Our pipetting robot's users keep asking for bulk reagents within reach of the pipetting head. We need a carrier that holds five reagent troughs in a row on one deck track, supplied with its troughs.

1. Volume and cost: 1,000 carriers a year. The carrier is mid-priced reusable equipment. Troughs are cheap consumables, changed one at a time.
2. Contents: 50 mL per trough, with the liquid at least 15 mm below the rim. Eight tips in a row at 9 mm pitch, or a single tip, must reach the last of it. Limit sloshing when the carrier stops.
3. Room: at most 22.5 mm wide, with carriers on both sides. The deck takes 500 mm of length; a grip may add 30 mm in front. Nothing above 90 mm.
4. Deck: guides 2 mm high and 18.4 mm apart; a 4 mm cross bar as end stop, its centre 15.5 mm up, held from behind by a central post 6 mm wide; a magnetic presence sensor behind the carrier, 28 mm up.
5. Automatic loader: a module 1, 20 degree wheel, 2.5 mm wide, rises from below. Its pitch line is 6.75 mm above the deck, its centre 6 mm left of the track's centreline.
6. Hand forces, filled: 10 N along the track, 20 N at the stop. The carrier must settle against the stop by itself. The grip must survive a 50 N pull.
7. Troughs return within 0.5 mm in plan and 0.3 mm in height.
8. Troughs go in with under 2 N and lift out without tools, with 15 mm standing clear to hold.
9. A reader on the right needs a 6 x 24 mm code at the carrier's rear, and an 8 x 30 mm view of each trough.
10. The robot's capacitive liquid sensing must work in every trough.
11. Use at 4 to 40 °C; wiping with water and 70% ethanol. Spills must not collect in the carrier. Troughs must bear autoclaving at 121 °C.
12. At most 0.9 kg without liquid.

## Design

**What the narrow track leaves**

Width rules everything. A 22 mm body leaves 0.5 mm between neighbours on the 22.5 mm pitch. With 1 mm walls, the troughs can be 20 mm wide. Five places in under 500 mm, with solid metal between them, give a pitch of 96 mm and troughs 89.7 mm long. That easily spans the 63 mm row of tips.

The loads are small. Empty, the carrier weighs 0.73 kg; 250 mL of water brings it to about 10 N. With friction of 0.25 on the deck, sliding takes 2.5 N. The hard cases are the 50 N pull on the grip and the snap at the stop bar.

**Metal close to the liquid**

A moulded plastic body would be cheaper per piece. But its 1 mm walls, 36 mm deep, would be some 25 times less stiff than aluminium, and it would give the sensing tips no counter-plate. I choose aluminium 6061-T6, milled from flat bar and anodised black. At 1,000 a year, milling needs no large tool. It asks for round pocket ends, a 1 mm radius at the floor, and pockets no deeper than the cutter can reach.

The body is 494 mm long from its front face to its rear and 50 mm high, and stands on 10 mm of rail. Between pockets at least 5 mm of metal remains.

**Seating a trough by its floor**

A trough could hang by its rim on the body's top edges, but then nothing would stand clear to grip. Instead its floor is a vee with 30 degree slopes, resting in a matching seat. The seat centres it sideways, and the seat's conical ends leave only 0.15 mm of lengthwise play each way. The pocket walls guide it and stop it tilting, with about 0.26 mm a side at the mouth. The rim stands 20.4 mm above the body.

A 5 mm drain in each seat lets spills out. A slot 10 mm wide and 36 mm deep in the right wall shows each trough and its level.

**The trough**

It is injection moulded in medical polypropylene, which bears 121 °C, with a 1 mm wall and 0.75 degrees of draft. Its inside plan is about 14 cm², so 50 mL stand about 38.5 mm high, 21.5 mm under the rim. The vee gathers the last liquid under the tips.

One baffle crosses the middle, between the fourth and fifth tips, and rises to 40 mm, just above the liquid. Its gap, 8 mm at the top and a little over 7 mm at the floor, passes a single tip and lets both halves drain to one level.

**A rail that slides and carries a rack**

The body could slide on the deck itself, but then anodising would rub on steel, and some 150 rack teeth would have to be milled into its underside. Moulded acetal runners slide dry and include the teeth.

One rail would need a half-metre mould, so I split it into pieces of 288 and 206 mm. The rack keeps its pitch across the joint.

Two skids, 18.2 mm wide overall, run between the guides with 0.1 mm a side. Two neighbours pushed towards each other then use 2 x 0.1 = 0.2 of the 0.5 mm gap. With 18 mm skids they would use 0.4 mm, and bodies screwed off-centre on their runners up to 0.2 mm more, so their sides could touch. A jig centres both runners under the body while they are screwed on, which leaves 0.3 mm for the spread of jig and parts. The runners are channels open below, so they hold no liquid; 6.5 mm holes pass the drips.

Acetal grows more than aluminium: over the 240 mm between the end screws of the front runner, 20 K gives 240 x 20 x 0.000087 = 0.4 mm. So the boss and screw next to the joint locate each runner, and the others have slots with 1.5 mm of travel.

**Holding on to the stop bar**

The carrier must snap on, settle and let go, all from the front. A single jaw riding over the bar loses: opened 0.9 mm at 13 N/mm, it would lift the rear with 12 N, more than the filled carrier weighs. Jaws above and below the bar cancel that force.

The catch is moulded acetal with two forks, which pass either side of the deck's post. Each jaw is 2 mm thick and 16.2 mm long. Strain is 1.5 x 2 x 0.9 / 16.2² = 1.0%, under the 1.2% I allow for repeated use. But that leaves out the notch at the jaw's root: its 0.5 mm fillet multiplies the strain by about 1.4, to some 1.4%. So the jaw's life isn't shown, and before release it must become longer or thinner, with its forces worked out again. The two upper jaws together, 11 mm wide and 1.94 mm thick on average, have a rate of 3 x 2800 x (11 x 1.94³ / 12) / 16.2³ = 13.2 N/mm, and so do the lower two. The push peaks with each jaw opened 0.59 mm, where the bead slopes 25° and friction adds 11°: 2 x 13.2 x 0.59 x tan 36° + 2.5 = about 14 N.

With the bar on its stop, the jaws stay sprung 0.43 mm and pull with about 4 N, more than the deck's 2.5 N of friction. The beads are round on both sides, so a pull frees them.

**Fixing a hook to a 5 mm wall**

Two screws would be the obvious way to fix the handle. But at the hook's height only 5 mm of metal stands in front of the first pocket, and a tapped hole for an M3 x 8 screw needs 8 mm. So a round tenon on the handle slides into a cross hole that opens through the body's front face. The opening is 2.6 mm high and the tenon at least 3.4 mm thick, so it cannot pull out forwards. One countersunk screw sits lower down, below the pocket's floor.

The hook is glass-filled nylon, PA6-GF30. With 50 N at the lower edge of its lip, the thin bend sees 50 x 13 / (21.6 x 2.4² / 6) = 31 MPa, against about 100 for the material. The foot screw then takes 50 x 12.5 / 31 = 20 N. A nose on the body covers the hook's root.

**Bought parts and labels**

There are eight M3 x 8 cap screws with washers, one countersunk M3 x 8, and a 6 x 3 mm magnet for the presence sensor. The three labels are die-cut polyester. All lie in panels sunk 0.3 mm: on the body's plain side a label would take 0.15 mm of the gap to the next carrier. The name label hides the handle's screw.

**Order of assembly**

1. Bond the magnet into the body.
2. Screw the catch into its channel, before a runner closes the channel from below.
3. Slide the handle's tenon in from the left and fit its screw.
4. Set the runners' bosses in their recesses, centre both runners under the body in the jig and tighten from the joint outward, to 0.2 N m, so that the acetal doesn't creep.
5. Apply the labels and drop in the troughs.

**Check against the brief**

1. Volume: met in the choice of processes. Cost: not costed; the pieces and their moulds have to be priced before release.
2. Capacity and freeboard: met, 50 mL with about 21.5 mm. Tip reach: met by layout, a 63 mm row over a keel 69.7 mm long between its round ends. Sloshing: to be tested.
3. Width: met by size, 22 mm; at the worst play 0.5 - 2 x 0.1 = 0.3 mm is left between neighbours, and whether the spread of jig and parts stays within it is to be tested. Length: met, 499 mm from the front runner's tip to the body's rear, and 518 mm over the hook. Height: met, 80.4 mm.
4. Guides and bar: met by size, 18.2 mm skids between guides 18.4 mm apart and the catch's middle 15.5 mm up. Presence sensing: to be tested.
5. Loader: the rack's module, angle and height agree with the wheel. At full side play the wheel's edge clears the channel's rounded corner by only 0.2 mm, so running is to be tested, as is crossing the joint.
6. Sliding at 2.5 N, the snap at 14 N and self-settling: to be tested once the jaws are changed, since the friction is assumed and jaws left sprung on the bar creep. The 50 N pull: met, 31 MPa against about 100.
7. Position: clearances allow 0.1 mm sideways and 0.15 mm lengthwise; the spread of made parts, and height, are to be tested.
8. Grip: met, 20.4 mm. Insertion: the fit is loose, so weight alone should do it; to be tested.
9. Code and views: met, a 7 x 27 mm label and 10 x 36 mm slots.
10. Level sensing: to be tested. The body has no earth contact; it couples to the deck mainly through the 10 mm of rail.
11. Temperature: met, the runners' slots take up the growth. Ethanol wiping: met by material, except that the labels' print and adhesive have yet to be chosen to bear it. Drainage: to be tested, since the seats are level lengthwise and may keep a film. Autoclaving: the material bears 121 °C; the trough's shape afterwards is to be tested.
12. Mass: met. Body 218 cm³ x 2.7 = 590 g, troughs 58 g, runners 60 g, and small parts make 0.73 kg.

**Weak spots**

- With only 0.1 mm a side, the skids may drag on the guides, which is to be tested.
- The guides don't hold the carrier down, and on a bench its 18.2 mm base tips easily. One hand must steady it: tipped, it can spill 250 mL of reagent over the bench and whoever works there. Standing safely on a bench is missed. Before release the carrier needs a bench stand that holds it upright, which the model doesn't have. How wide and heavy the stand must be, how a filled carrier goes in and out of it without tipping, and what it may add to the price have to be worked out with the buyer.
- A stop bar 0.5 mm off height would strain one jaw to 1.6%, or some 2.2% at the notch, so the bar's height needs checking. Its tolerance has to be asked of the buyer, and the jaws shaped to bear it.
- Spills drain onto the deck, which must then be wiped. Whether the deck and the loader beneath it bear the reagents is a question for the buyer, still open.
- Bleach and strong alkali attack the anodising.

design.py (build123d, millimetres) builds the pieces and their assembly, and ends with product, the parts list, where each made piece names the folder of its shop programs. Its other words: bodies: what moves as one, the first standing still; joins: how the copies of a body hold; joints: a tree, each at 0 in the pose drawn; holds_by: the pair that keeps a setting, or hand, or load; loose: taken away before the rest moves; stops: copies that meet at the end of a range; followers: pushed along until they touch; order: each copy with the way it comes from, and how far; show: about six seconds of the product at work; prop: only held or worked on; limbs: a latch, tab or flap that bends as part of its piece; yearly: how many are made in a year; spec: the ratings, loads, sizes and flows of such a product; fills: oil, gas, sand, potting or vacuum in a vessel, not drawn.

FILE: design.py
"""Reagent trough carrier: five 50 mL troughs on one 22.5 mm track of a pipetting robot's deck."""
from math import degrees, pi, radians, tan

from build123d import *


# Body; x runs from its front face to the rear, z up from its underside
LENGTH, WIDTH, HEIGHT = 494, 22, 50  # for a deck track of 22.5; 497 long with the handle's plate
NOSE_LENGTH = 8
NOSE_TIP, NOSE_SLOPE = 1, 30  # the nose is a wedge that covers the handle's root
STEP_LENGTH, STEP_HEIGHT = 11, 11
CHANNEL_LENGTH, CHANNEL_WIDTH, CHANNEL_CORNER = 9.5, 19, 2.5  # runs on from the step, and takes the catch's root
POCKETS, PITCH, FIRST_POCKET = 5, 96, 50
POCKET_WIDTH, POCKET_CENTRES, POCKET_DEPTH, LEAD_IN = 20, 70, 36, 0.5  # 0.25 of play beside the 50 mL trough, 0.4 at its ends
POCKET_DRAFT, FLOOR_RADIUS = 0.5, 1  # takes any trough with this draft or more
SEAT_DEPTH, SEAT_SLOPE = 4.5, 30  # 120 degree vee under each trough
DRAIN_D, DRIP_HOLE = 5, 6.5  # spills leave each seat through the body and the runner
SLOT_WIDTH, SLOT_OFFSET, SLOT_ROUND = 10, 34.5, 2
RECESS_D, RECESS_DEPTH = 10, 1  # for the runners' bosses
SOCKET_D, SOCKET_X, SOCKET_Z, SOCKET_DEPTH = 4, 1.5, 41.5, 16.5  # cross hole from the far side, open to the front face
MAGNET_D, MAGNET_THICK, MAGNET_Z, MAGNET_HOLE, MAGNET_DEPTH = 6, 3, 18, 6.2, 3.2
POCKET_X = [FIRST_POCKET + PITCH * i for i in range(POCKETS)]
NOSE_ROOT_Z = HEIGHT - NOSE_TIP - NOSE_LENGTH * tan(radians(NOSE_SLOPE))
CHANNEL_X = LENGTH - STEP_LENGTH - CHANNEL_LENGTH

# M3 x 8 screws (0.2 N m, so that the plastics don't creep) and their holes
SCREW_D, SCREW_LENGTH, TAP_DRILL, CLEARANCE_HOLE, SINK_D = 3, 8, 2.5, 3.4, 6.72
CAP_D, CAP_HEIGHT, KEY_SIZE, SUNK_KEY_SIZE = 5.5, 3, 2.5, 2
WASHER_D, WASHER_BORE, WASHER_THICK = 7, 3.2, 0.5
RUNNER_THREAD, RUNNER_DRILL, END_THREAD, END_DRILL = 6, 7, 6.5, 8
RUNNER_SCREW_PITCH, FROM_JOINT, FRONT_SCREWS, REAR_SCREWS = 80, 14.5, 4, 3
HANDLE_SCREW_Z = 10.5  # below the first pocket's floor

# Runners; z up from the deck
RUNNER_HEIGHT, RUNNER_DRAFT = 10, 1
RUNNER_FRONT, RUNNER_JOINT, RUNNER_REAR, JOINT_GAP = -5, 283.5, 490, 1
NECK_WIDTH, FLANGE_THICK, SKID_WIDTH, SKID_HEIGHT = 20.4, 2, 18.2, 2.5
TAPER_LENGTH, TAPER_SIDE = 7, 2.5
JOINT_TAPER_LENGTH, JOINT_TAPER_SIDE = 2, 0.4
RUNNER_WALL, SKID_THICK, BOSS_D, ROOT_RADIUS = 2, 1.4, 9.8, 0.5
RACK_MODULE, RACK_WIDTH, PRESSURE_ANGLE, BACKLASH = 1, 3.8, 20, 0.1  # the loader's wheel rises into it from below
SLIP = 1.5  # the screw next to the joint places a runner; slots at the others let the acetal shrink and grow
CEILING = RUNNER_HEIGHT - RUNNER_WALL
RUNNER_SCREW_X = sorted(RUNNER_JOINT + way * (FROM_JOINT + RUNNER_SCREW_PITCH * i) for way, count in ((-1, FRONT_SCREWS), (1, REAR_SCREWS)) for i in range(count))
FIXED_X = [RUNNER_JOINT - FROM_JOINT, RUNNER_JOINT + FROM_JOINT]
SLOTTED_X = [x for x in RUNNER_SCREW_X if x not in FIXED_X]

# Handle; in the body's coordinates
PLATE_FOOT, SEAM = 1, 0.5
NOSE_PLAY = 0.3
PLATE_THICK = 3  # its foot is screwed to the body's front under the name label
TENON_D, TENON_LENGTH = 3.8, 16  # slides into the body's socket, and takes the pull at the hook's root
HOOK_REACH, HOOK_RADIUS, HOOK_THICK, HOOK_TIP, HOOK_EDGE = 24, 14, 2.2, 29, 0.8
ARCH_TOP, ARCH_FRONT_RADIUS, ARCH_ROOT_RADIUS = 45.5, 9.5, 8.5
ARCH_STEP = 0.2  # room for the slide's draft
PANEL, PANEL_Z, PANEL_CORNER, PANEL_DEPTH = (18, 22), 17, 1, 0.3  # sunk for the name label; it ends below the arch's slide
DRAFT = 0.6

# Catch
BAR_D, THROAT = 4, 2.2  # each jaw springs 0.9 as the bar passes
CATCH_WIDTH, CATCH_HEIGHT, CATCH_BACK = CHANNEL_WIDTH - 0.4, STEP_HEIGHT - 0.2, 3  # the channel's roof keeps it from turning
JAW_LENGTH, BEAD_R = 16.2, 1.3  # the jaws' roots lie in the channel
STOP_LENGTH = 12.5  # with the bar on the stop each jaw stays sprung 0.4, and the beads draw the carrier home
FORK_WIDTH, JAW_THICK, STOP_THICK = 5.5, 2, 2  # the step's roof and the runner back the jaws before they yield
BEAD_X, BEAD_Z = CATCH_BACK + JAW_LENGTH, THROAT / 2 + BEAD_R
CATCH_AT = (CHANNEL_X, 0, RUNNER_HEIGHT + STEP_HEIGHT / 2)
RELIEF_X = CHANNEL_X + CATCH_BACK / 2  # a drip hole in the rear runner takes the stub of the catch's gate

# Rear end of one track of the robot's deck, whose top is the floor; x from the middle of its stop bar
TRACK_PITCH = 22.5  # robot deck with tracks at 22.5
GUIDE_LENGTH, GUIDE_HEIGHT, GUIDE_GAP, GUIDE_LEAD = 30, 2, SKID_WIDTH + 0.2, 1  # half of each guide lies in this track
POST_X, POST_THICK, POST_WIDTH = 4, 6, 6  # holds the bar from behind, between the catch's forks
HOME = -5
BAR_X, BAR_Z = CHANNEL_X + CATCH_BACK + STOP_LENGTH + BAR_D / 2 - HOME, CATCH_AT[2]

# Trough; z up from its keel
TROUGH_LENGTH, TROUGH_WIDTH, TROUGH_HEIGHT, TROUGH_DRAFT = 89.7, 20, 60, 0.75  # 50 mL stand 38 high
LIP_THICK, LIP_CORNER = 1, 1.5
TROUGH_WALL, KEEL_WIDTH, SHOULDER_RADIUS = 1, 3, 2
BAFFLE_TOP, BAFFLE_THICK, BAFFLE_GAP, BAFFLE_DRAFT, BAFFLE_ROUND = 40, 0.6, 8, 0.5, 0.4
KEEL_Z = RUNNER_HEIGHT + HEIGHT - POCKET_DEPTH - SEAT_DEPTH + KEEL_WIDTH / 2 * tan(radians(SEAT_SLOPE))

# Labels, without their print: width, height, and their middles on the body
LABEL_THICK, LABEL_CORNER = 0.15, 0.5
PART_LABEL, PART_LABEL_AT = (9, 42), (6, 24)
BARCODE_LABEL, BARCODE_LABEL_AT = (7, 27), (489, 30.5)
NAME_LABEL = (PANEL[0] - 1, PANEL[1] - 1)

ON_FLOOR = (Align.CENTER, Align.CENTER, Align.MIN)


def drilled(d, depth, point=118, thread=0):
    """A blind hole down from z = 0, with the drill's point and an M3 thread of that length."""
    with BuildPart() as hole:
        with Locations((0, 0, -depth)):
            Cylinder(d / 2, depth, align=ON_FLOOR)
            Cone(d / 2, 0, d / 2 / tan(radians(point / 2)), rotation=(180, 0, 0), align=ON_FLOOR)
        if thread:
            Cylinder(SCREW_D / 2, thread, rotation=(180, 0, 0), align=ON_FLOOR)
    return hole.part


def make_body():
    floor = HEIGHT - POCKET_DEPTH
    seat_half = SEAT_DEPTH / tan(radians(SEAT_SLOPE))
    with BuildPart() as pocket:
        with BuildSketch(Plane.XY.offset(HEIGHT - LEAD_IN)) as mouth:
            SlotCenterToCenter(POCKET_CENTRES, POCKET_WIDTH)
        extrude(amount=LEAD_IN - POCKET_DEPTH, taper=POCKET_DRAFT)
        fillet(pocket.edges().group_by(Axis.Z)[0], FLOOR_RADIUS)
        extrude(mouth.sketch, amount=LEAD_IN, taper=-45)
        # vee seat with conical ends
        with BuildSketch(Plane.YZ):
            Polygon((0, floor - SEAT_DEPTH), (seat_half, floor), (-seat_half, floor), align=None)
        extrude(amount=POCKET_CENTRES / 2, both=True)
        with Locations((-POCKET_CENTRES / 2, 0, floor), (POCKET_CENTRES / 2, 0, floor)):
            Cone(seat_half, 0, SEAT_DEPTH, rotation=(180, 0, 0), align=ON_FLOOR)
        Cylinder(DRAIN_D / 2, floor, align=ON_FLOOR)
        # barcode slot through the near wall, its mouth rounded
        with BuildSketch(Plane.XZ) as slot:
            with Locations((SLOT_OFFSET, floor)):
                Rectangle(SLOT_WIDTH, POCKET_DEPTH, align=(Align.CENTER, Align.MIN))
            with Locations((SLOT_OFFSET, HEIGHT)):
                Rectangle(SLOT_WIDTH + 3 * SLOT_ROUND, 1, align=(Align.CENTER, Align.MIN))
            fillet([v for v in slot.vertices() if v.Y == HEIGHT and abs(v.X - SLOT_OFFSET) <= SLOT_WIDTH / 2], SLOT_ROUND)
        extrude(amount=WIDTH / 2)

    with BuildPart() as body:
        with BuildSketch(Plane.XZ):
            Polygon((0, 0), (LENGTH - STEP_LENGTH, 0), (LENGTH - STEP_LENGTH, STEP_HEIGHT), (LENGTH, STEP_HEIGHT), (LENGTH, HEIGHT),
                    (-NOSE_LENGTH, HEIGHT), (-NOSE_LENGTH, HEIGHT - NOSE_TIP), (0, NOSE_ROOT_Z), align=None)
        extrude(amount=WIDTH / 2, both=True)
        with Locations(*[(x, 0, 0) for x in POCKET_X]):
            add(pocket.part, mode=Mode.SUBTRACT)
        with BuildSketch(), Locations((CHANNEL_X, 0)):
            RectangleRounded(LENGTH - CHANNEL_X, CHANNEL_WIDTH, CHANNEL_CORNER, align=(Align.MIN, Align.CENTER))
        extrude(amount=STEP_HEIGHT, mode=Mode.SUBTRACT)
        with BuildSketch():
            with Locations(*[(x, 0) for x in FIXED_X]):
                Circle(RECESS_D / 2)
            with Locations(*[(x, 0) for x in SLOTTED_X]):
                SlotCenterToCenter(SLIP, RECESS_D)
        extrude(amount=RECESS_DEPTH, mode=Mode.SUBTRACT)
        with Locations(*[Location((x, 0, RECESS_DEPTH), (180, 0, 0)) for x in RUNNER_SCREW_X]):
            add(drilled(TAP_DRILL, RUNNER_DRILL, 140, RUNNER_THREAD), mode=Mode.SUBTRACT)
        with Locations(Location((0, 0, HANDLE_SCREW_Z), (0, -90, 0)), Location((CHANNEL_X, 0, STEP_HEIGHT / 2), (0, 90, 0))):
            add(drilled(TAP_DRILL, END_DRILL, thread=END_THREAD), mode=Mode.SUBTRACT)
        with Locations(Location((SOCKET_X, WIDTH / 2, SOCKET_Z), (-90, 0, 0))):
            add(drilled(SOCKET_D, SOCKET_DEPTH), mode=Mode.SUBTRACT)
        with Locations(Location((LENGTH, 0, MAGNET_Z), (0, 90, 0))):
            add(drilled(MAGNET_HOLE, MAGNET_DEPTH), mode=Mode.SUBTRACT)
        # sunk panels keep the side labels out of the gap to the next carrier
        with BuildSketch(Plane.XZ.offset(WIDTH / 2 - PANEL_DEPTH)):
            for size, place in ((PART_LABEL, PART_LABEL_AT), (BARCODE_LABEL, BARCODE_LABEL_AT)):
                with Locations(place):
                    RectangleRounded(size[0] + 1, size[1] + 1, PANEL_CORNER)
        extrude(amount=PANEL_DEPTH, mode=Mode.SUBTRACT)
    return body.part


def runner_plan(length, width, outside=True):
    """Outline of a runner, on past the joint; tapers lead its tip and, outside, its joint in between the deck's guides."""
    end = length + JOINT_TAPER_LENGTH
    half = [(0, width / 2 - TAPER_SIDE), (TAPER_LENGTH, width / 2)]
    half += [(length - JOINT_TAPER_LENGTH, width / 2), (end, width / 2 - 2 * JOINT_TAPER_SIDE)] if outside else [(end, width / 2)]
    return Polygon(*[(x, -y) for x, y in half], *reversed(half), align=None)


def on_runner(tip, places):
    """Those places along the body that lie over a runner, measured from its tip."""
    return [(abs(x - tip), 0) for x in places if (x < RUNNER_JOINT) == (tip < RUNNER_JOINT)]


def runner(tip):
    """A runner from its tip at x = 0 to the joint: a channel, open below, with a flange above its two skids."""
    span, far = abs(RUNNER_JOINT - tip), 1 if tip < RUNNER_JOINT else -1
    length, inside, ledge = span - JOINT_GAP / 2, SKID_WIDTH - 2 * SKID_THICK, (WIDTH - NECK_WIDTH) / 2
    tooth_pitch, lean, under_flange = pi * RACK_MODULE, RUNNER_HEIGHT * tan(radians(RUNNER_DRAFT)), Plane.XY.offset(SKID_HEIGHT)
    with BuildPart() as tooth:
        with BuildSketch(Plane.XY.offset(CEILING)), Locations((0, far * inside / 2)):
            Rectangle(tooth_pitch / 2 + 2.5 * RACK_MODULE * tan(radians(PRESSURE_ANGLE)) - BACKLASH, 2 * RACK_WIDTH)
        extrude(amount=-2.25 * RACK_MODULE, taper=PRESSURE_ANGLE)
    with BuildPart() as part:
        with BuildSketch(under_flange):
            runner_plan(length, WIDTH)
        extrude(amount=FLANGE_THICK, taper=RUNNER_DRAFT)
        extrude(part.faces().sort_by(Axis.Z)[-1], amount=ledge, taper=45)
        extrude(part.faces().sort_by(Axis.Z)[-1], amount=RUNNER_HEIGHT - SKID_HEIGHT - FLANGE_THICK - ledge, taper=RUNNER_DRAFT)
        # the skids run between the deck's guides
        with BuildSketch(under_flange):
            runner_plan(length, SKID_WIDTH)
        extrude(amount=-SKID_HEIGHT, taper=RUNNER_DRAFT)
        roots = part.edges().filter_by_position(Axis.Z, SKID_HEIGHT - 0.01, SKID_HEIGHT + 0.01)
        fillet([e for e in roots if 1 < e.center().X < length + 1 and abs(e.center().Y) < SKID_WIDTH / 2 + 0.1], ROOT_RADIUS)
        with BuildSketch(under_flange):
            runner_plan(length, inside, outside=False)
        extrude(amount=-SKID_HEIGHT, taper=-RUNNER_DRAFT, mode=Mode.SUBTRACT)
        # cored out from below, so that nothing collects in it; the rack on the far side keeps its pitch across the joint
        with BuildPart(mode=Mode.SUBTRACT) as room:
            with BuildSketch(under_flange) as plan:
                runner_plan(length, inside, outside=False)
                Rectangle(2 * (ledge + SKID_THICK), WIDTH, mode=Mode.SUBTRACT)
                fillet(plan.vertices().group_by(Axis.X)[0], 2 * ROOT_RADIUS)
            extrude(amount=CEILING - SKID_HEIGHT, taper=RUNNER_DRAFT)
            fillet(room.edges().group_by(Axis.Z)[-1], ROOT_RADIUS)
            with Locations(*[(span - tooth_pitch * (i + 0.5), 0) for i in range(int((span - TAPER_LENGTH) / tooth_pitch))]):
                add(tooth.part, mode=Mode.SUBTRACT)
        # the end at the joint leans back both ways from the parting
        with BuildSketch(Plane.XZ), Locations((length, SKID_HEIGHT)):
            Polygon((0, 0), (-lean, -RUNNER_HEIGHT), (TAPER_LENGTH, -RUNNER_HEIGHT), (TAPER_LENGTH, RUNNER_HEIGHT), (-lean, RUNNER_HEIGHT), align=None)
        extrude(amount=WIDTH, both=True, mode=Mode.SUBTRACT)
        # the bosses stand in the body's recesses
        with BuildSketch(Plane.XY.offset(RUNNER_HEIGHT)), Locations(*on_runner(tip, RUNNER_SCREW_X)):
            Circle(BOSS_D / 2)
        extrude(amount=RECESS_DEPTH, taper=RUNNER_DRAFT)
        with BuildSketch(Plane.XY.offset(RUNNER_HEIGHT + RECESS_DEPTH)):
            with Locations(*on_runner(tip, FIXED_X)):
                Circle(CLEARANCE_HOLE / 2)
            with Locations(*on_runner(tip, SLOTTED_X)):
                SlotCenterToCenter(SLIP, CLEARANCE_HOLE)
            with Locations(*on_runner(tip, [*POCKET_X, RELIEF_X])):
                Circle(DRIP_HOLE / 2)
        extrude(amount=-RECESS_DEPTH - RUNNER_WALL, taper=-RUNNER_DRAFT, mode=Mode.SUBTRACT)
    return part.part


def make_front_runner():
    return runner(RUNNER_FRONT)


def make_rear_runner():
    return runner(RUNNER_REAR)


def finger_room():
    """The arch under the hook, with its draft across the width."""
    front, back = HOOK_THICK - HOOK_REACH, -PLATE_THICK - ARCH_STEP
    with BuildPart() as room:
        with BuildSketch(Plane.XZ.offset(-WIDTH / 2)) as arch:
            Polygon((front, HOOK_TIP - 1), (back, HOOK_TIP - 1), (back, ARCH_TOP), (front, ARCH_TOP), align=None)
            fillet(arch.vertices().group_by(Axis.Y)[-1].sort_by(Axis.X)[0], ARCH_FRONT_RADIUS)
            fillet(arch.vertices().group_by(Axis.Y)[-1].sort_by(Axis.X)[-1], ARCH_ROOT_RADIUS)
        extrude(arch.sketch, amount=WIDTH, taper=DRAFT)
    return room.part


def make_handle():
    lean, rise = HOOK_REACH * tan(radians(DRAFT)), (NOSE_LENGTH + SEAM) * tan(radians(NOSE_SLOPE))
    under_nose = NOSE_ROOT_Z - NOSE_PLAY
    with BuildPart() as handle:
        # plate and hook; the rebate clears the body's nose
        with BuildSketch(Plane.XZ) as side:
            Polygon((-PLATE_THICK, PLATE_FOOT), (0, PLATE_FOOT), (0, under_nose), (-NOSE_LENGTH - SEAM, under_nose + rise), (-NOSE_LENGTH - SEAM, HEIGHT),
                    (-HOOK_REACH, HEIGHT - lean), (-HOOK_REACH, HOOK_TIP + lean), (-PLATE_THICK, HOOK_TIP), align=None)
            fillet(side.vertices().group_by(Axis.X)[0].sort_by(Axis.Y)[-1], HOOK_RADIUS)
            fillet(side.vertices().sort_by_distance((-NOSE_LENGTH, under_nose + rise))[0], SEAM)
        extrude(amount=WIDTH / 2, both=True)
        with BuildSketch():
            Polygon((0, -WIDTH / 2), (0, WIDTH / 2), (-HOOK_REACH, WIDTH / 2 - lean), (-HOOK_REACH, lean - WIDTH / 2), align=None)
        extrude(amount=HEIGHT, mode=Mode.INTERSECT)
        fillet([e for e in handle.edges() if e.center().X < -NOSE_LENGTH - 2 * SEAM and e.center().Z > HOOK_TIP + 1 and abs(e.center().Y) > 1], HOOK_EDGE)
        add(finger_room(), mode=Mode.SUBTRACT)
        # the tenon is flush with the far side, and bears with its thick end past the middle of the width
        with BuildSketch(Plane.XZ.offset(TENON_LENGTH - WIDTH / 2)), Locations((SOCKET_X, SOCKET_Z)):
            Circle(TENON_D / 2)
        extrude(amount=-TENON_LENGTH, taper=DRAFT)
        with BuildSketch(Plane.YZ.offset(-PLATE_THICK)), Locations((0, PANEL_Z)):
            RectangleRounded(*PANEL, PANEL_CORNER)
        extrude(amount=PANEL_DEPTH, taper=10, mode=Mode.SUBTRACT)
        with Locations(Location((PANEL_DEPTH - PLATE_THICK, 0, HANDLE_SCREW_Z), (0, -90, 0))):
            CounterSinkHole(CLEARANCE_HOLE / 2, SINK_D / 2, PLATE_THICK, 90)
    return handle.part


def make_catch():
    outer, backed = BEAD_Z + JAW_THICK, RUNNER_REAR - CHANNEL_X
    with BuildPart() as catch:
        with BuildSketch(Plane.YZ.offset(CATCH_BACK)):
            Rectangle(CATCH_WIDTH, CATCH_HEIGHT)
        extrude(amount=-CATCH_BACK, taper=DRAFT)
        fillet(catch.edges().group_by(Axis.X)[0].filter_by(Axis.Z), CHANNEL_CORNER)
        # a fork at each side: two sprung jaws, and between them the stop that the deck's bar lies against
        with BuildPart():
            with BuildSketch(Plane.XZ.offset(CATCH_WIDTH / 2 - FORK_WIDTH)) as fork:
                Polygon((CATCH_BACK, BEAD_Z), (BEAD_X, BEAD_Z), (BEAD_X, BEAD_Z + BEAD_R), (backed, outer), (CATCH_BACK, outer), align=None)
                with Locations((BEAD_X, BEAD_Z)):
                    Circle(BEAD_R)
                mirror(about=Plane.XZ)
                with Locations((CATCH_BACK, 0)):
                    Rectangle(STOP_LENGTH, STOP_THICK, align=(Align.MIN, Align.CENTER))
                    Rectangle(CATCH_BACK, CATCH_HEIGHT, align=(Align.MAX, Align.CENTER))
                fillet([v for v in fork.vertices() if abs(v.X - CATCH_BACK) < 0.01 and abs(v.Y) < outer + 0.01], ROOT_RADIUS)
            extrude(amount=FORK_WIDTH, taper=DRAFT)
            mirror(about=Plane.XZ)
            with BuildSketch(Plane.YZ.offset(CATCH_BACK)):
                Rectangle(CATCH_WIDTH - 2 * FORK_WIDTH, CATCH_HEIGHT)
            extrude(amount=JAW_LENGTH + BEAD_R, taper=-DRAFT, mode=Mode.SUBTRACT)
            split(bisect_by=Plane.YZ.offset(CATCH_BACK))
        with Locations(Location((0, 0, 0), (0, 90, 0))):
            Hole(CLEARANCE_HOLE / 2)
    return catch.part


def trough_form(inset):
    """The trough's outside (0) or inside (its wall): drafted walls on a vee floor with a narrow keel."""
    centres, top = TROUGH_LENGTH - TROUGH_WIDTH, TROUGH_HEIGHT - LIP_THICK
    lean, slope = tan(radians(TROUGH_DRAFT)), tan(radians(SEAT_SLOPE))
    half, keel = TROUGH_WIDTH / 2 - inset, KEEL_WIDTH / 2 - inset * tan(radians(SEAT_SLOPE / 2))
    shoulder = (inset + (half - top * lean - keel) * slope) / (1 - lean * slope)
    with BuildPart() as form:
        with BuildSketch(Plane.YZ.offset(centres / 2)) as section:
            Polygon((0, inset), (keel, inset), (half - (top - shoulder) * lean, shoulder), (half, top), (half, TROUGH_HEIGHT), (0, TROUGH_HEIGHT), align=None)
            fillet(section.vertices().sort_by(Axis.Y)[2], SHOULDER_RADIUS - inset)
        extrude(section.sketch, amount=-centres / 2)
        revolve(section.sketch, Axis((centres / 2, 0, 0), (0, 0, -1)), 90)
        mirror(about=Plane.XZ)
        mirror(about=Plane.YZ)
    return form.part


def make_trough():
    with BuildPart() as trough:
        add(trough_form(0))
        # square lip at the rear of the rim
        with BuildSketch(Plane.XY.offset(TROUGH_HEIGHT)) as lip:
            with Locations((TROUGH_LENGTH / 2, 0)):
                Rectangle(TROUGH_WIDTH / 2, TROUGH_WIDTH, align=(Align.MAX, Align.CENTER))
            fillet(lip.vertices().group_by(Axis.X)[-1], LIP_CORNER)
        extrude(amount=-LIP_THICK)
        # the baffle stands between the two middle tips (pitch 9); its gap passes a single tip, and both halves drain through it
        with BuildPart(mode=Mode.SUBTRACT) as room:
            add(trough_form(TROUGH_WALL))
            with BuildSketch(Plane.XY.offset(BAFFLE_TOP)), GridLocations(0, BAFFLE_GAP + TROUGH_WIDTH, 1, 2):
                Rectangle(BAFFLE_THICK, TROUGH_WIDTH)
            extrude(amount=-BAFFLE_TOP, taper=-BAFFLE_DRAFT, mode=Mode.SUBTRACT)
            roots = [e for e in room.edges(Select.LAST) if 0.1 < abs(e.center().X) < TROUGH_WALL and abs(e.center().Y) > BAFFLE_GAP / 2 and e.center().Z < BAFFLE_TOP - 1]
            fillet(roots, BAFFLE_ROUND)
    return trough.part


def label(size):
    with BuildPart() as film:
        with BuildSketch():
            RectangleRounded(*size, LABEL_CORNER)
        extrude(amount=LABEL_THICK)
    return film.part


def make_part_label():
    return label(PART_LABEL)


def make_barcode_label():
    return label(BARCODE_LABEL)


def make_name_label():
    return label(NAME_LABEL)


def make_cap_screw():
    with BuildPart() as screw:
        Cylinder(CAP_D / 2, CAP_HEIGHT, align=ON_FLOOR)
        Cylinder(SCREW_D / 2, SCREW_LENGTH, rotation=(180, 0, 0), align=ON_FLOOR)
        with BuildSketch(Plane.XY.offset(CAP_HEIGHT)):
            RegularPolygon(KEY_SIZE / 2, 6, major_radius=False)
        extrude(amount=-1.6, mode=Mode.SUBTRACT)
    return screw.part


def make_sunk_screw():
    with BuildPart() as screw:
        Cone(SINK_D / 2, SCREW_D / 2, (SINK_D - SCREW_D) / 2, rotation=(180, 0, 0), align=ON_FLOOR)
        Cylinder(SCREW_D / 2, SCREW_LENGTH, rotation=(180, 0, 0), align=ON_FLOOR)
        with BuildSketch():
            RegularPolygon(SUNK_KEY_SIZE / 2, 6, major_radius=False)
        extrude(amount=-1.3, mode=Mode.SUBTRACT)
    return screw.part


def make_washer():
    with BuildPart() as washer:
        Cylinder(WASHER_D / 2, WASHER_THICK, align=ON_FLOOR)
        Hole(WASHER_BORE / 2)
    return washer.part


def make_magnet():
    with BuildPart() as magnet:
        Cylinder(MAGNET_D / 2, MAGNET_THICK, align=ON_FLOOR)
    return magnet.part


def make_deck_track():
    back, top = POST_X + POST_THICK, BAR_Z + BAR_D / 2
    with BuildPart() as track:
        with BuildSketch() as guides:
            with Locations((POST_X - GUIDE_LENGTH, 0)):
                Rectangle(GUIDE_LENGTH + POST_THICK, TRACK_PITCH, align=(Align.MIN, Align.CENTER))
                Rectangle(GUIDE_LENGTH, GUIDE_GAP, align=(Align.MIN, Align.CENTER), mode=Mode.SUBTRACT)
            chamfer(guides.vertices().group_by(Axis.X)[0].sort_by(Axis.Y)[1:3], GUIDE_LEAD)
        extrude(amount=GUIDE_HEIGHT)
        with BuildSketch(Plane.XZ):
            Polygon((POST_X, 0), (back, 0), (back, top), (0, top), (0, top - BAR_D), (POST_X, top - BAR_D), align=None)
        extrude(amount=POST_WIDTH / 2, both=True)
        with Locations((0, 0, BAR_Z)):
            Cylinder(BAR_D / 2, TRACK_PITCH, rotation=(90, 0, 0))
    return track.part


if __name__ == "__main__":
    on_runners = Location((0, 0, RUNNER_HEIGHT))
    on_washer = Location((0, 0, WASHER_THICK))
    runner_seats = [on_runners * Location((x, 0, -RUNNER_WALL), (180, 0, 0)) for x in RUNNER_SCREW_X]
    catch_seat = Location(CATCH_AT) * Location((CATCH_BACK, 0, 0), (0, 90, 0))
    trough, cap_screw, washer = make_trough(), make_cap_screw(), make_washer()
    assembly = Compound(children=[
        on_runners * make_body(),  # Body-1
        Location((RUNNER_FRONT, 0, 0)) * make_front_runner(),  # Front runner-1
        Location((RUNNER_REAR, 0, 0), (0, 0, 180)) * make_rear_runner(),  # Rear runner-1
        *[seat * washer for seat in runner_seats],  # Runner washer
        *[seat * on_washer * cap_screw for seat in runner_seats],  # Runner screw
        on_runners * make_handle(),  # Handle-1
        on_runners * Location((PANEL_DEPTH - PLATE_THICK, 0, HANDLE_SCREW_Z), (0, -90, 0)) * make_sunk_screw(),  # Handle screw-1
        Location(CATCH_AT) * make_catch(),  # Catch-1
        catch_seat * washer,  # Catch washer-1
        catch_seat * on_washer * cap_screw,  # Catch screw-1
        on_runners * Location((LENGTH - MAGNET_DEPTH, 0, MAGNET_Z), (0, 90, 0)) * make_magnet(),  # Magnet-1
        on_runners * Location((PART_LABEL_AT[0], PANEL_DEPTH - WIDTH / 2, PART_LABEL_AT[1]), (90, 0, 0)) * make_part_label(),  # Part label-1
        on_runners * Location((BARCODE_LABEL_AT[0], PANEL_DEPTH - WIDTH / 2, BARCODE_LABEL_AT[1]), (90, 0, 0)) * make_barcode_label(),  # Barcode label-1
        on_runners * Location((PANEL_DEPTH - PLATE_THICK, 0, PANEL_Z), (90, -90, 0)) * make_name_label(),  # Name label-1
        *[Location((x, 0, KEEL_Z)) * trough for x in POCKET_X],  # Trough
        Location((BAR_X, 0, 0)) * make_deck_track(),  # Deck track-1
    ])

NUMBERS = range(1, POCKETS + 1)
LIFT = 45
DRAWN_OUT = HOME + LENGTH + PLATE_THICK
JAWS = {"upper jaws": 1, "lower jaws": -1}
JAW_ROOT, JAW_Z, JAW_SWING = CATCH_BACK + ROOT_RADIUS, BEAD_Z + JAW_THICK / 2, round(degrees((BAR_D - THROAT) / 2 / (JAW_LENGTH - ROOT_RADIUS)), 1)
JAW_ROOM = JAW_Z - (STOP_THICK + THROAT) / 4
TROUGH_GRIP = [FIRST_POCKET, -TROUGH_WIDTH / 2, RUNNER_HEIGHT + HEIGHT + 12]
HOOK_PUSH, HOOK_GRIP = [[x, 0, RUNNER_HEIGHT + HOOK_TIP + 6] for x in (-HOOK_REACH, HOOK_THICK - HOOK_REACH)]
product = {
    "name": "Reagent trough carrier, five troughs",
    "yearly": 1000,
    "pieces": {
        "Body": {"folder": "body", "material": "aluminium 6061-T6", "finish": "#383a3a anodised"},
        "Front runner": {"folder": "front_runner", "material": "acetal (POM)", "finish": "#303233 plastic"},
        "Rear runner": {"folder": "rear_runner", "material": "acetal (POM)", "finish": "#303233 plastic"},
        "Handle": {"folder": "handle", "material": "PA6-GF30", "finish": "#17181a gloss plastic"},
        "Catch": {"folder": "catch", "material": "acetal (POM)", "finish": "#303233 plastic"},
        "Trough": {"folder": "trough", "material": "PP medical", "finish": "#f4f4f7 plastic"},
        "Part label": {"folder": "part_label", "material": "PET", "finish": "#fafafc plastic"},
        "Barcode label": {"folder": "barcode_label", "material": "PET", "finish": "#fafafc plastic"},
        "Name label": {"folder": "name_label", "material": "PET", "finish": "#2a2c2d plastic"},
        "Runner screw": {"bought": "ISO4762 M3x8", "finish": "stainless steel"},
        "Catch screw": {"bought": "ISO4762 M3x8", "finish": "stainless steel"},
        "Handle screw": {"bought": "ISO10642 M3x8", "finish": "stainless steel"},
        "Runner washer": {"bought": "ISO7089 M3", "finish": "stainless steel"},
        "Catch washer": {"bought": "ISO7089 M3", "finish": "stainless steel"},
        "Magnet": {"bought": "MAGNET 6x3"},
        "Deck track": {"bought": "robot's deck track 22.5, rear end with stop bar 4", "material": "stainless steel 304", "finish": "stainless steel", "prop": True},
    },
    "bodies": {"carrier": ["Body-1"], **{f"trough {n}": [f"Trough-{n}"] for n in NUMBERS}, "deck": ["Deck track-1"]},
    "joins": [["Magnet-1", "Body-1", "glue"], ["Part label-1", "Body-1", "glue"], ["Barcode label-1", "Body-1", "glue"], ["Name label-1", "Handle-1", "glue"]],
    "joints": [
        *[{"name": f"lift {n}", "type": "slide", "on": "carrier", "moves": f"trough {n}", "at": [x, 0, KEEL_Z], "axis": [0, 0, 1], "range": [0, LIFT], "loose": True}
          for n, x in zip(NUMBERS, POCKET_X)],
        # as seen from the carrier; in use the deck stands still and the carrier slides
        {"name": "track", "type": "slide", "on": "carrier", "moves": "deck", "at": [BAR_X, 0, BAR_Z], "axis": [1, 0, 0], "range": [HOME, DRAWN_OUT], "loose": True,
         "holds_by": ["Catch-1", "Deck track-1"]},
    ],
    "stops": [{"joint": "track", "at": HOME, "between": ["Deck track-1", "Catch-1"]}],
    # the deck's stop bar springs the jaws
    "followers": [{"joint": name, "between": [name, "Deck track-1"], "toward": -1} for name in JAWS],
    "limbs": [{"name": name, "of": "Catch-1", "at": [CATCH_AT[0] + JAW_ROOT, 0, CATCH_AT[2] + way * JAW_Z], "axis": [0, -way, 0], "range": [0, JAW_SWING],
               "box": [[JAW_ROOT, -WIDTH, way * JAW_Z - JAW_ROOM], [JAW_ROOT + 2 * JAW_LENGTH, WIDTH, way * JAW_Z + JAW_ROOM]]}
              for name, way in JAWS.items()],
    "fills": [{"in": f"Trough-{n}", "of": "water", "litres": 0.05} for n in NUMBERS],
    "order": [
        {"put": ["Body-1"]},
        {"put": ["Magnet-1"], "from": [1, 0, 0], "travel": 10},
        {"put": ["Catch-1"], "from": [1, 0, 0], "travel": 20},
        {"put": ["Catch washer-1"], "from": [1, 0, 0], "travel": 20},
        {"put": ["Catch screw-1"], "from": [1, 0, 0], "travel": 20},
        {"put": ["Handle-1"], "from": [0, 1, 0], "travel": 25},
        {"put": ["Handle screw-1"], "from": [-1, 0, 0], "travel": 35},
        {"put": ["Front runner-1", "Rear runner-1"], "from": [0, 0, -1], "travel": 15},
        *[{"put": [f"Runner {name}-{n + 1}" for n in range(len(RUNNER_SCREW_X))], "from": [0, 0, -1], "travel": 20} for name in ("washer", "screw")],
        {"put": ["Name label-1"], "from": [-1, 0, 0], "travel": 30},
        {"put": ["Part label-1", "Barcode label-1"], "from": [0, -1, 0], "travel": 10},
        {"put": [f"Trough-{n}" for n in NUMBERS], "from": [0, 0, 1], "travel": LIFT},
        {"put": ["Deck track-1"], "from": [1, 0, 0], "travel": GUIDE_LENGTH},
    ],
    "show": [
        {"move": {"lift 1": LIFT}, "seconds": 1},
        {"move": {f"lift {n}": LIFT for n in NUMBERS}, "seconds": 1},
        *[{"move": {f"lift {n}": 0}, "seconds": 0.7} for n in reversed(NUMBERS)],
        *[{"move": {"track": x}, "seconds": 0.6} for x in (HOME, 0)],
    ],
    "spec": {
        "size": [LENGTH + HOOK_REACH, WIDTH, 80],
        "grams": 730,  # troughs empty
        "wetted": [f"Trough-{n}" for n in NUMBERS],
        "meets": ["water", "ethanol", "autoclave"],  # only the troughs are autoclaved; the carrier is wiped
        "range_c": [4, 40],  # in use
        "loads": [{"on": "Handle-1", "newtons": 50, "way": [-1, 0, 0], "at": HOOK_GRIP}],
        "acts": [  # with filled troughs
            {"act": "trough into pocket", "joint": "lift 1", "from": LIFT, "to": 0, "grip": "Trough-1", "at": TROUGH_GRIP, "hold": "Body-1",
             "by": [["Trough-1", "Body-1"]], "curve": [[LIFT, -0.6], [0.2, -0.6], [0, 0]], "source": "worked"},
            {"act": "lift", "mate": "bench", "grip": "Body-1", "at": [LENGTH / 2, -WIDTH / 2, 40],
             "by": [], "curve": [[0, 0], [1, 10], [100, 10]], "source": "worked"},
            # each of the next four curves includes the deck's friction, taken as 0.25 of the filled weight
            {"act": "slide carrier in", "joint": "track", "from": DRAWN_OUT, "to": 0, "grip": "Handle-1", "at": HOOK_PUSH, "hold": "Deck track-1",
             "by": ["friction of the runners on the deck"], "curve": [[DRAWN_OUT, 2.5], [0, 2.5]], "source": "worked"},
            {"act": "push carrier into track", "joint": "track", "from": 0, "to": HOME, "grip": "Handle-1", "at": HOOK_PUSH, "hold": "Deck track-1",
             "by": [["Catch-1", "Deck track-1"]], "curve": [[0, 2.5], [-1, 2.5], [-1.9, 14], [-3.3, 7], [-4.4, 0], [-4.9, -1.6], [HOME, 10]], "source": "worked"},
            {"act": "pull carrier from track", "joint": "track", "from": HOME, "to": 0, "grip": "Handle-1", "at": HOOK_GRIP, "hold": "Deck track-1",
             "by": [["Catch-1", "Deck track-1"]], "curve": [[HOME, 13], [-4.7, 14], [-3.3, 7], [-1.7, -1.6], [-1, 2.5], [0, 2.5]], "source": "worked"},
            {"act": "slide carrier out", "joint": "track", "from": 0, "to": DRAWN_OUT, "grip": "Handle-1", "at": HOOK_GRIP, "hold": "Deck track-1",
             "by": ["friction of the runners on the deck"], "curve": [[0, 2.5], [DRAWN_OUT, 2.5]], "source": "worked"},
            {"act": "trough from pocket", "joint": "lift 1", "from": 0, "to": LIFT, "grip": "Trough-1", "at": TROUGH_GRIP, "hold": "Body-1",
             "by": [["Trough-1", "Body-1"]], "curve": [[0, 0.6], [LIFT, 0.6]], "source": "worked"},
        ],
    },
}
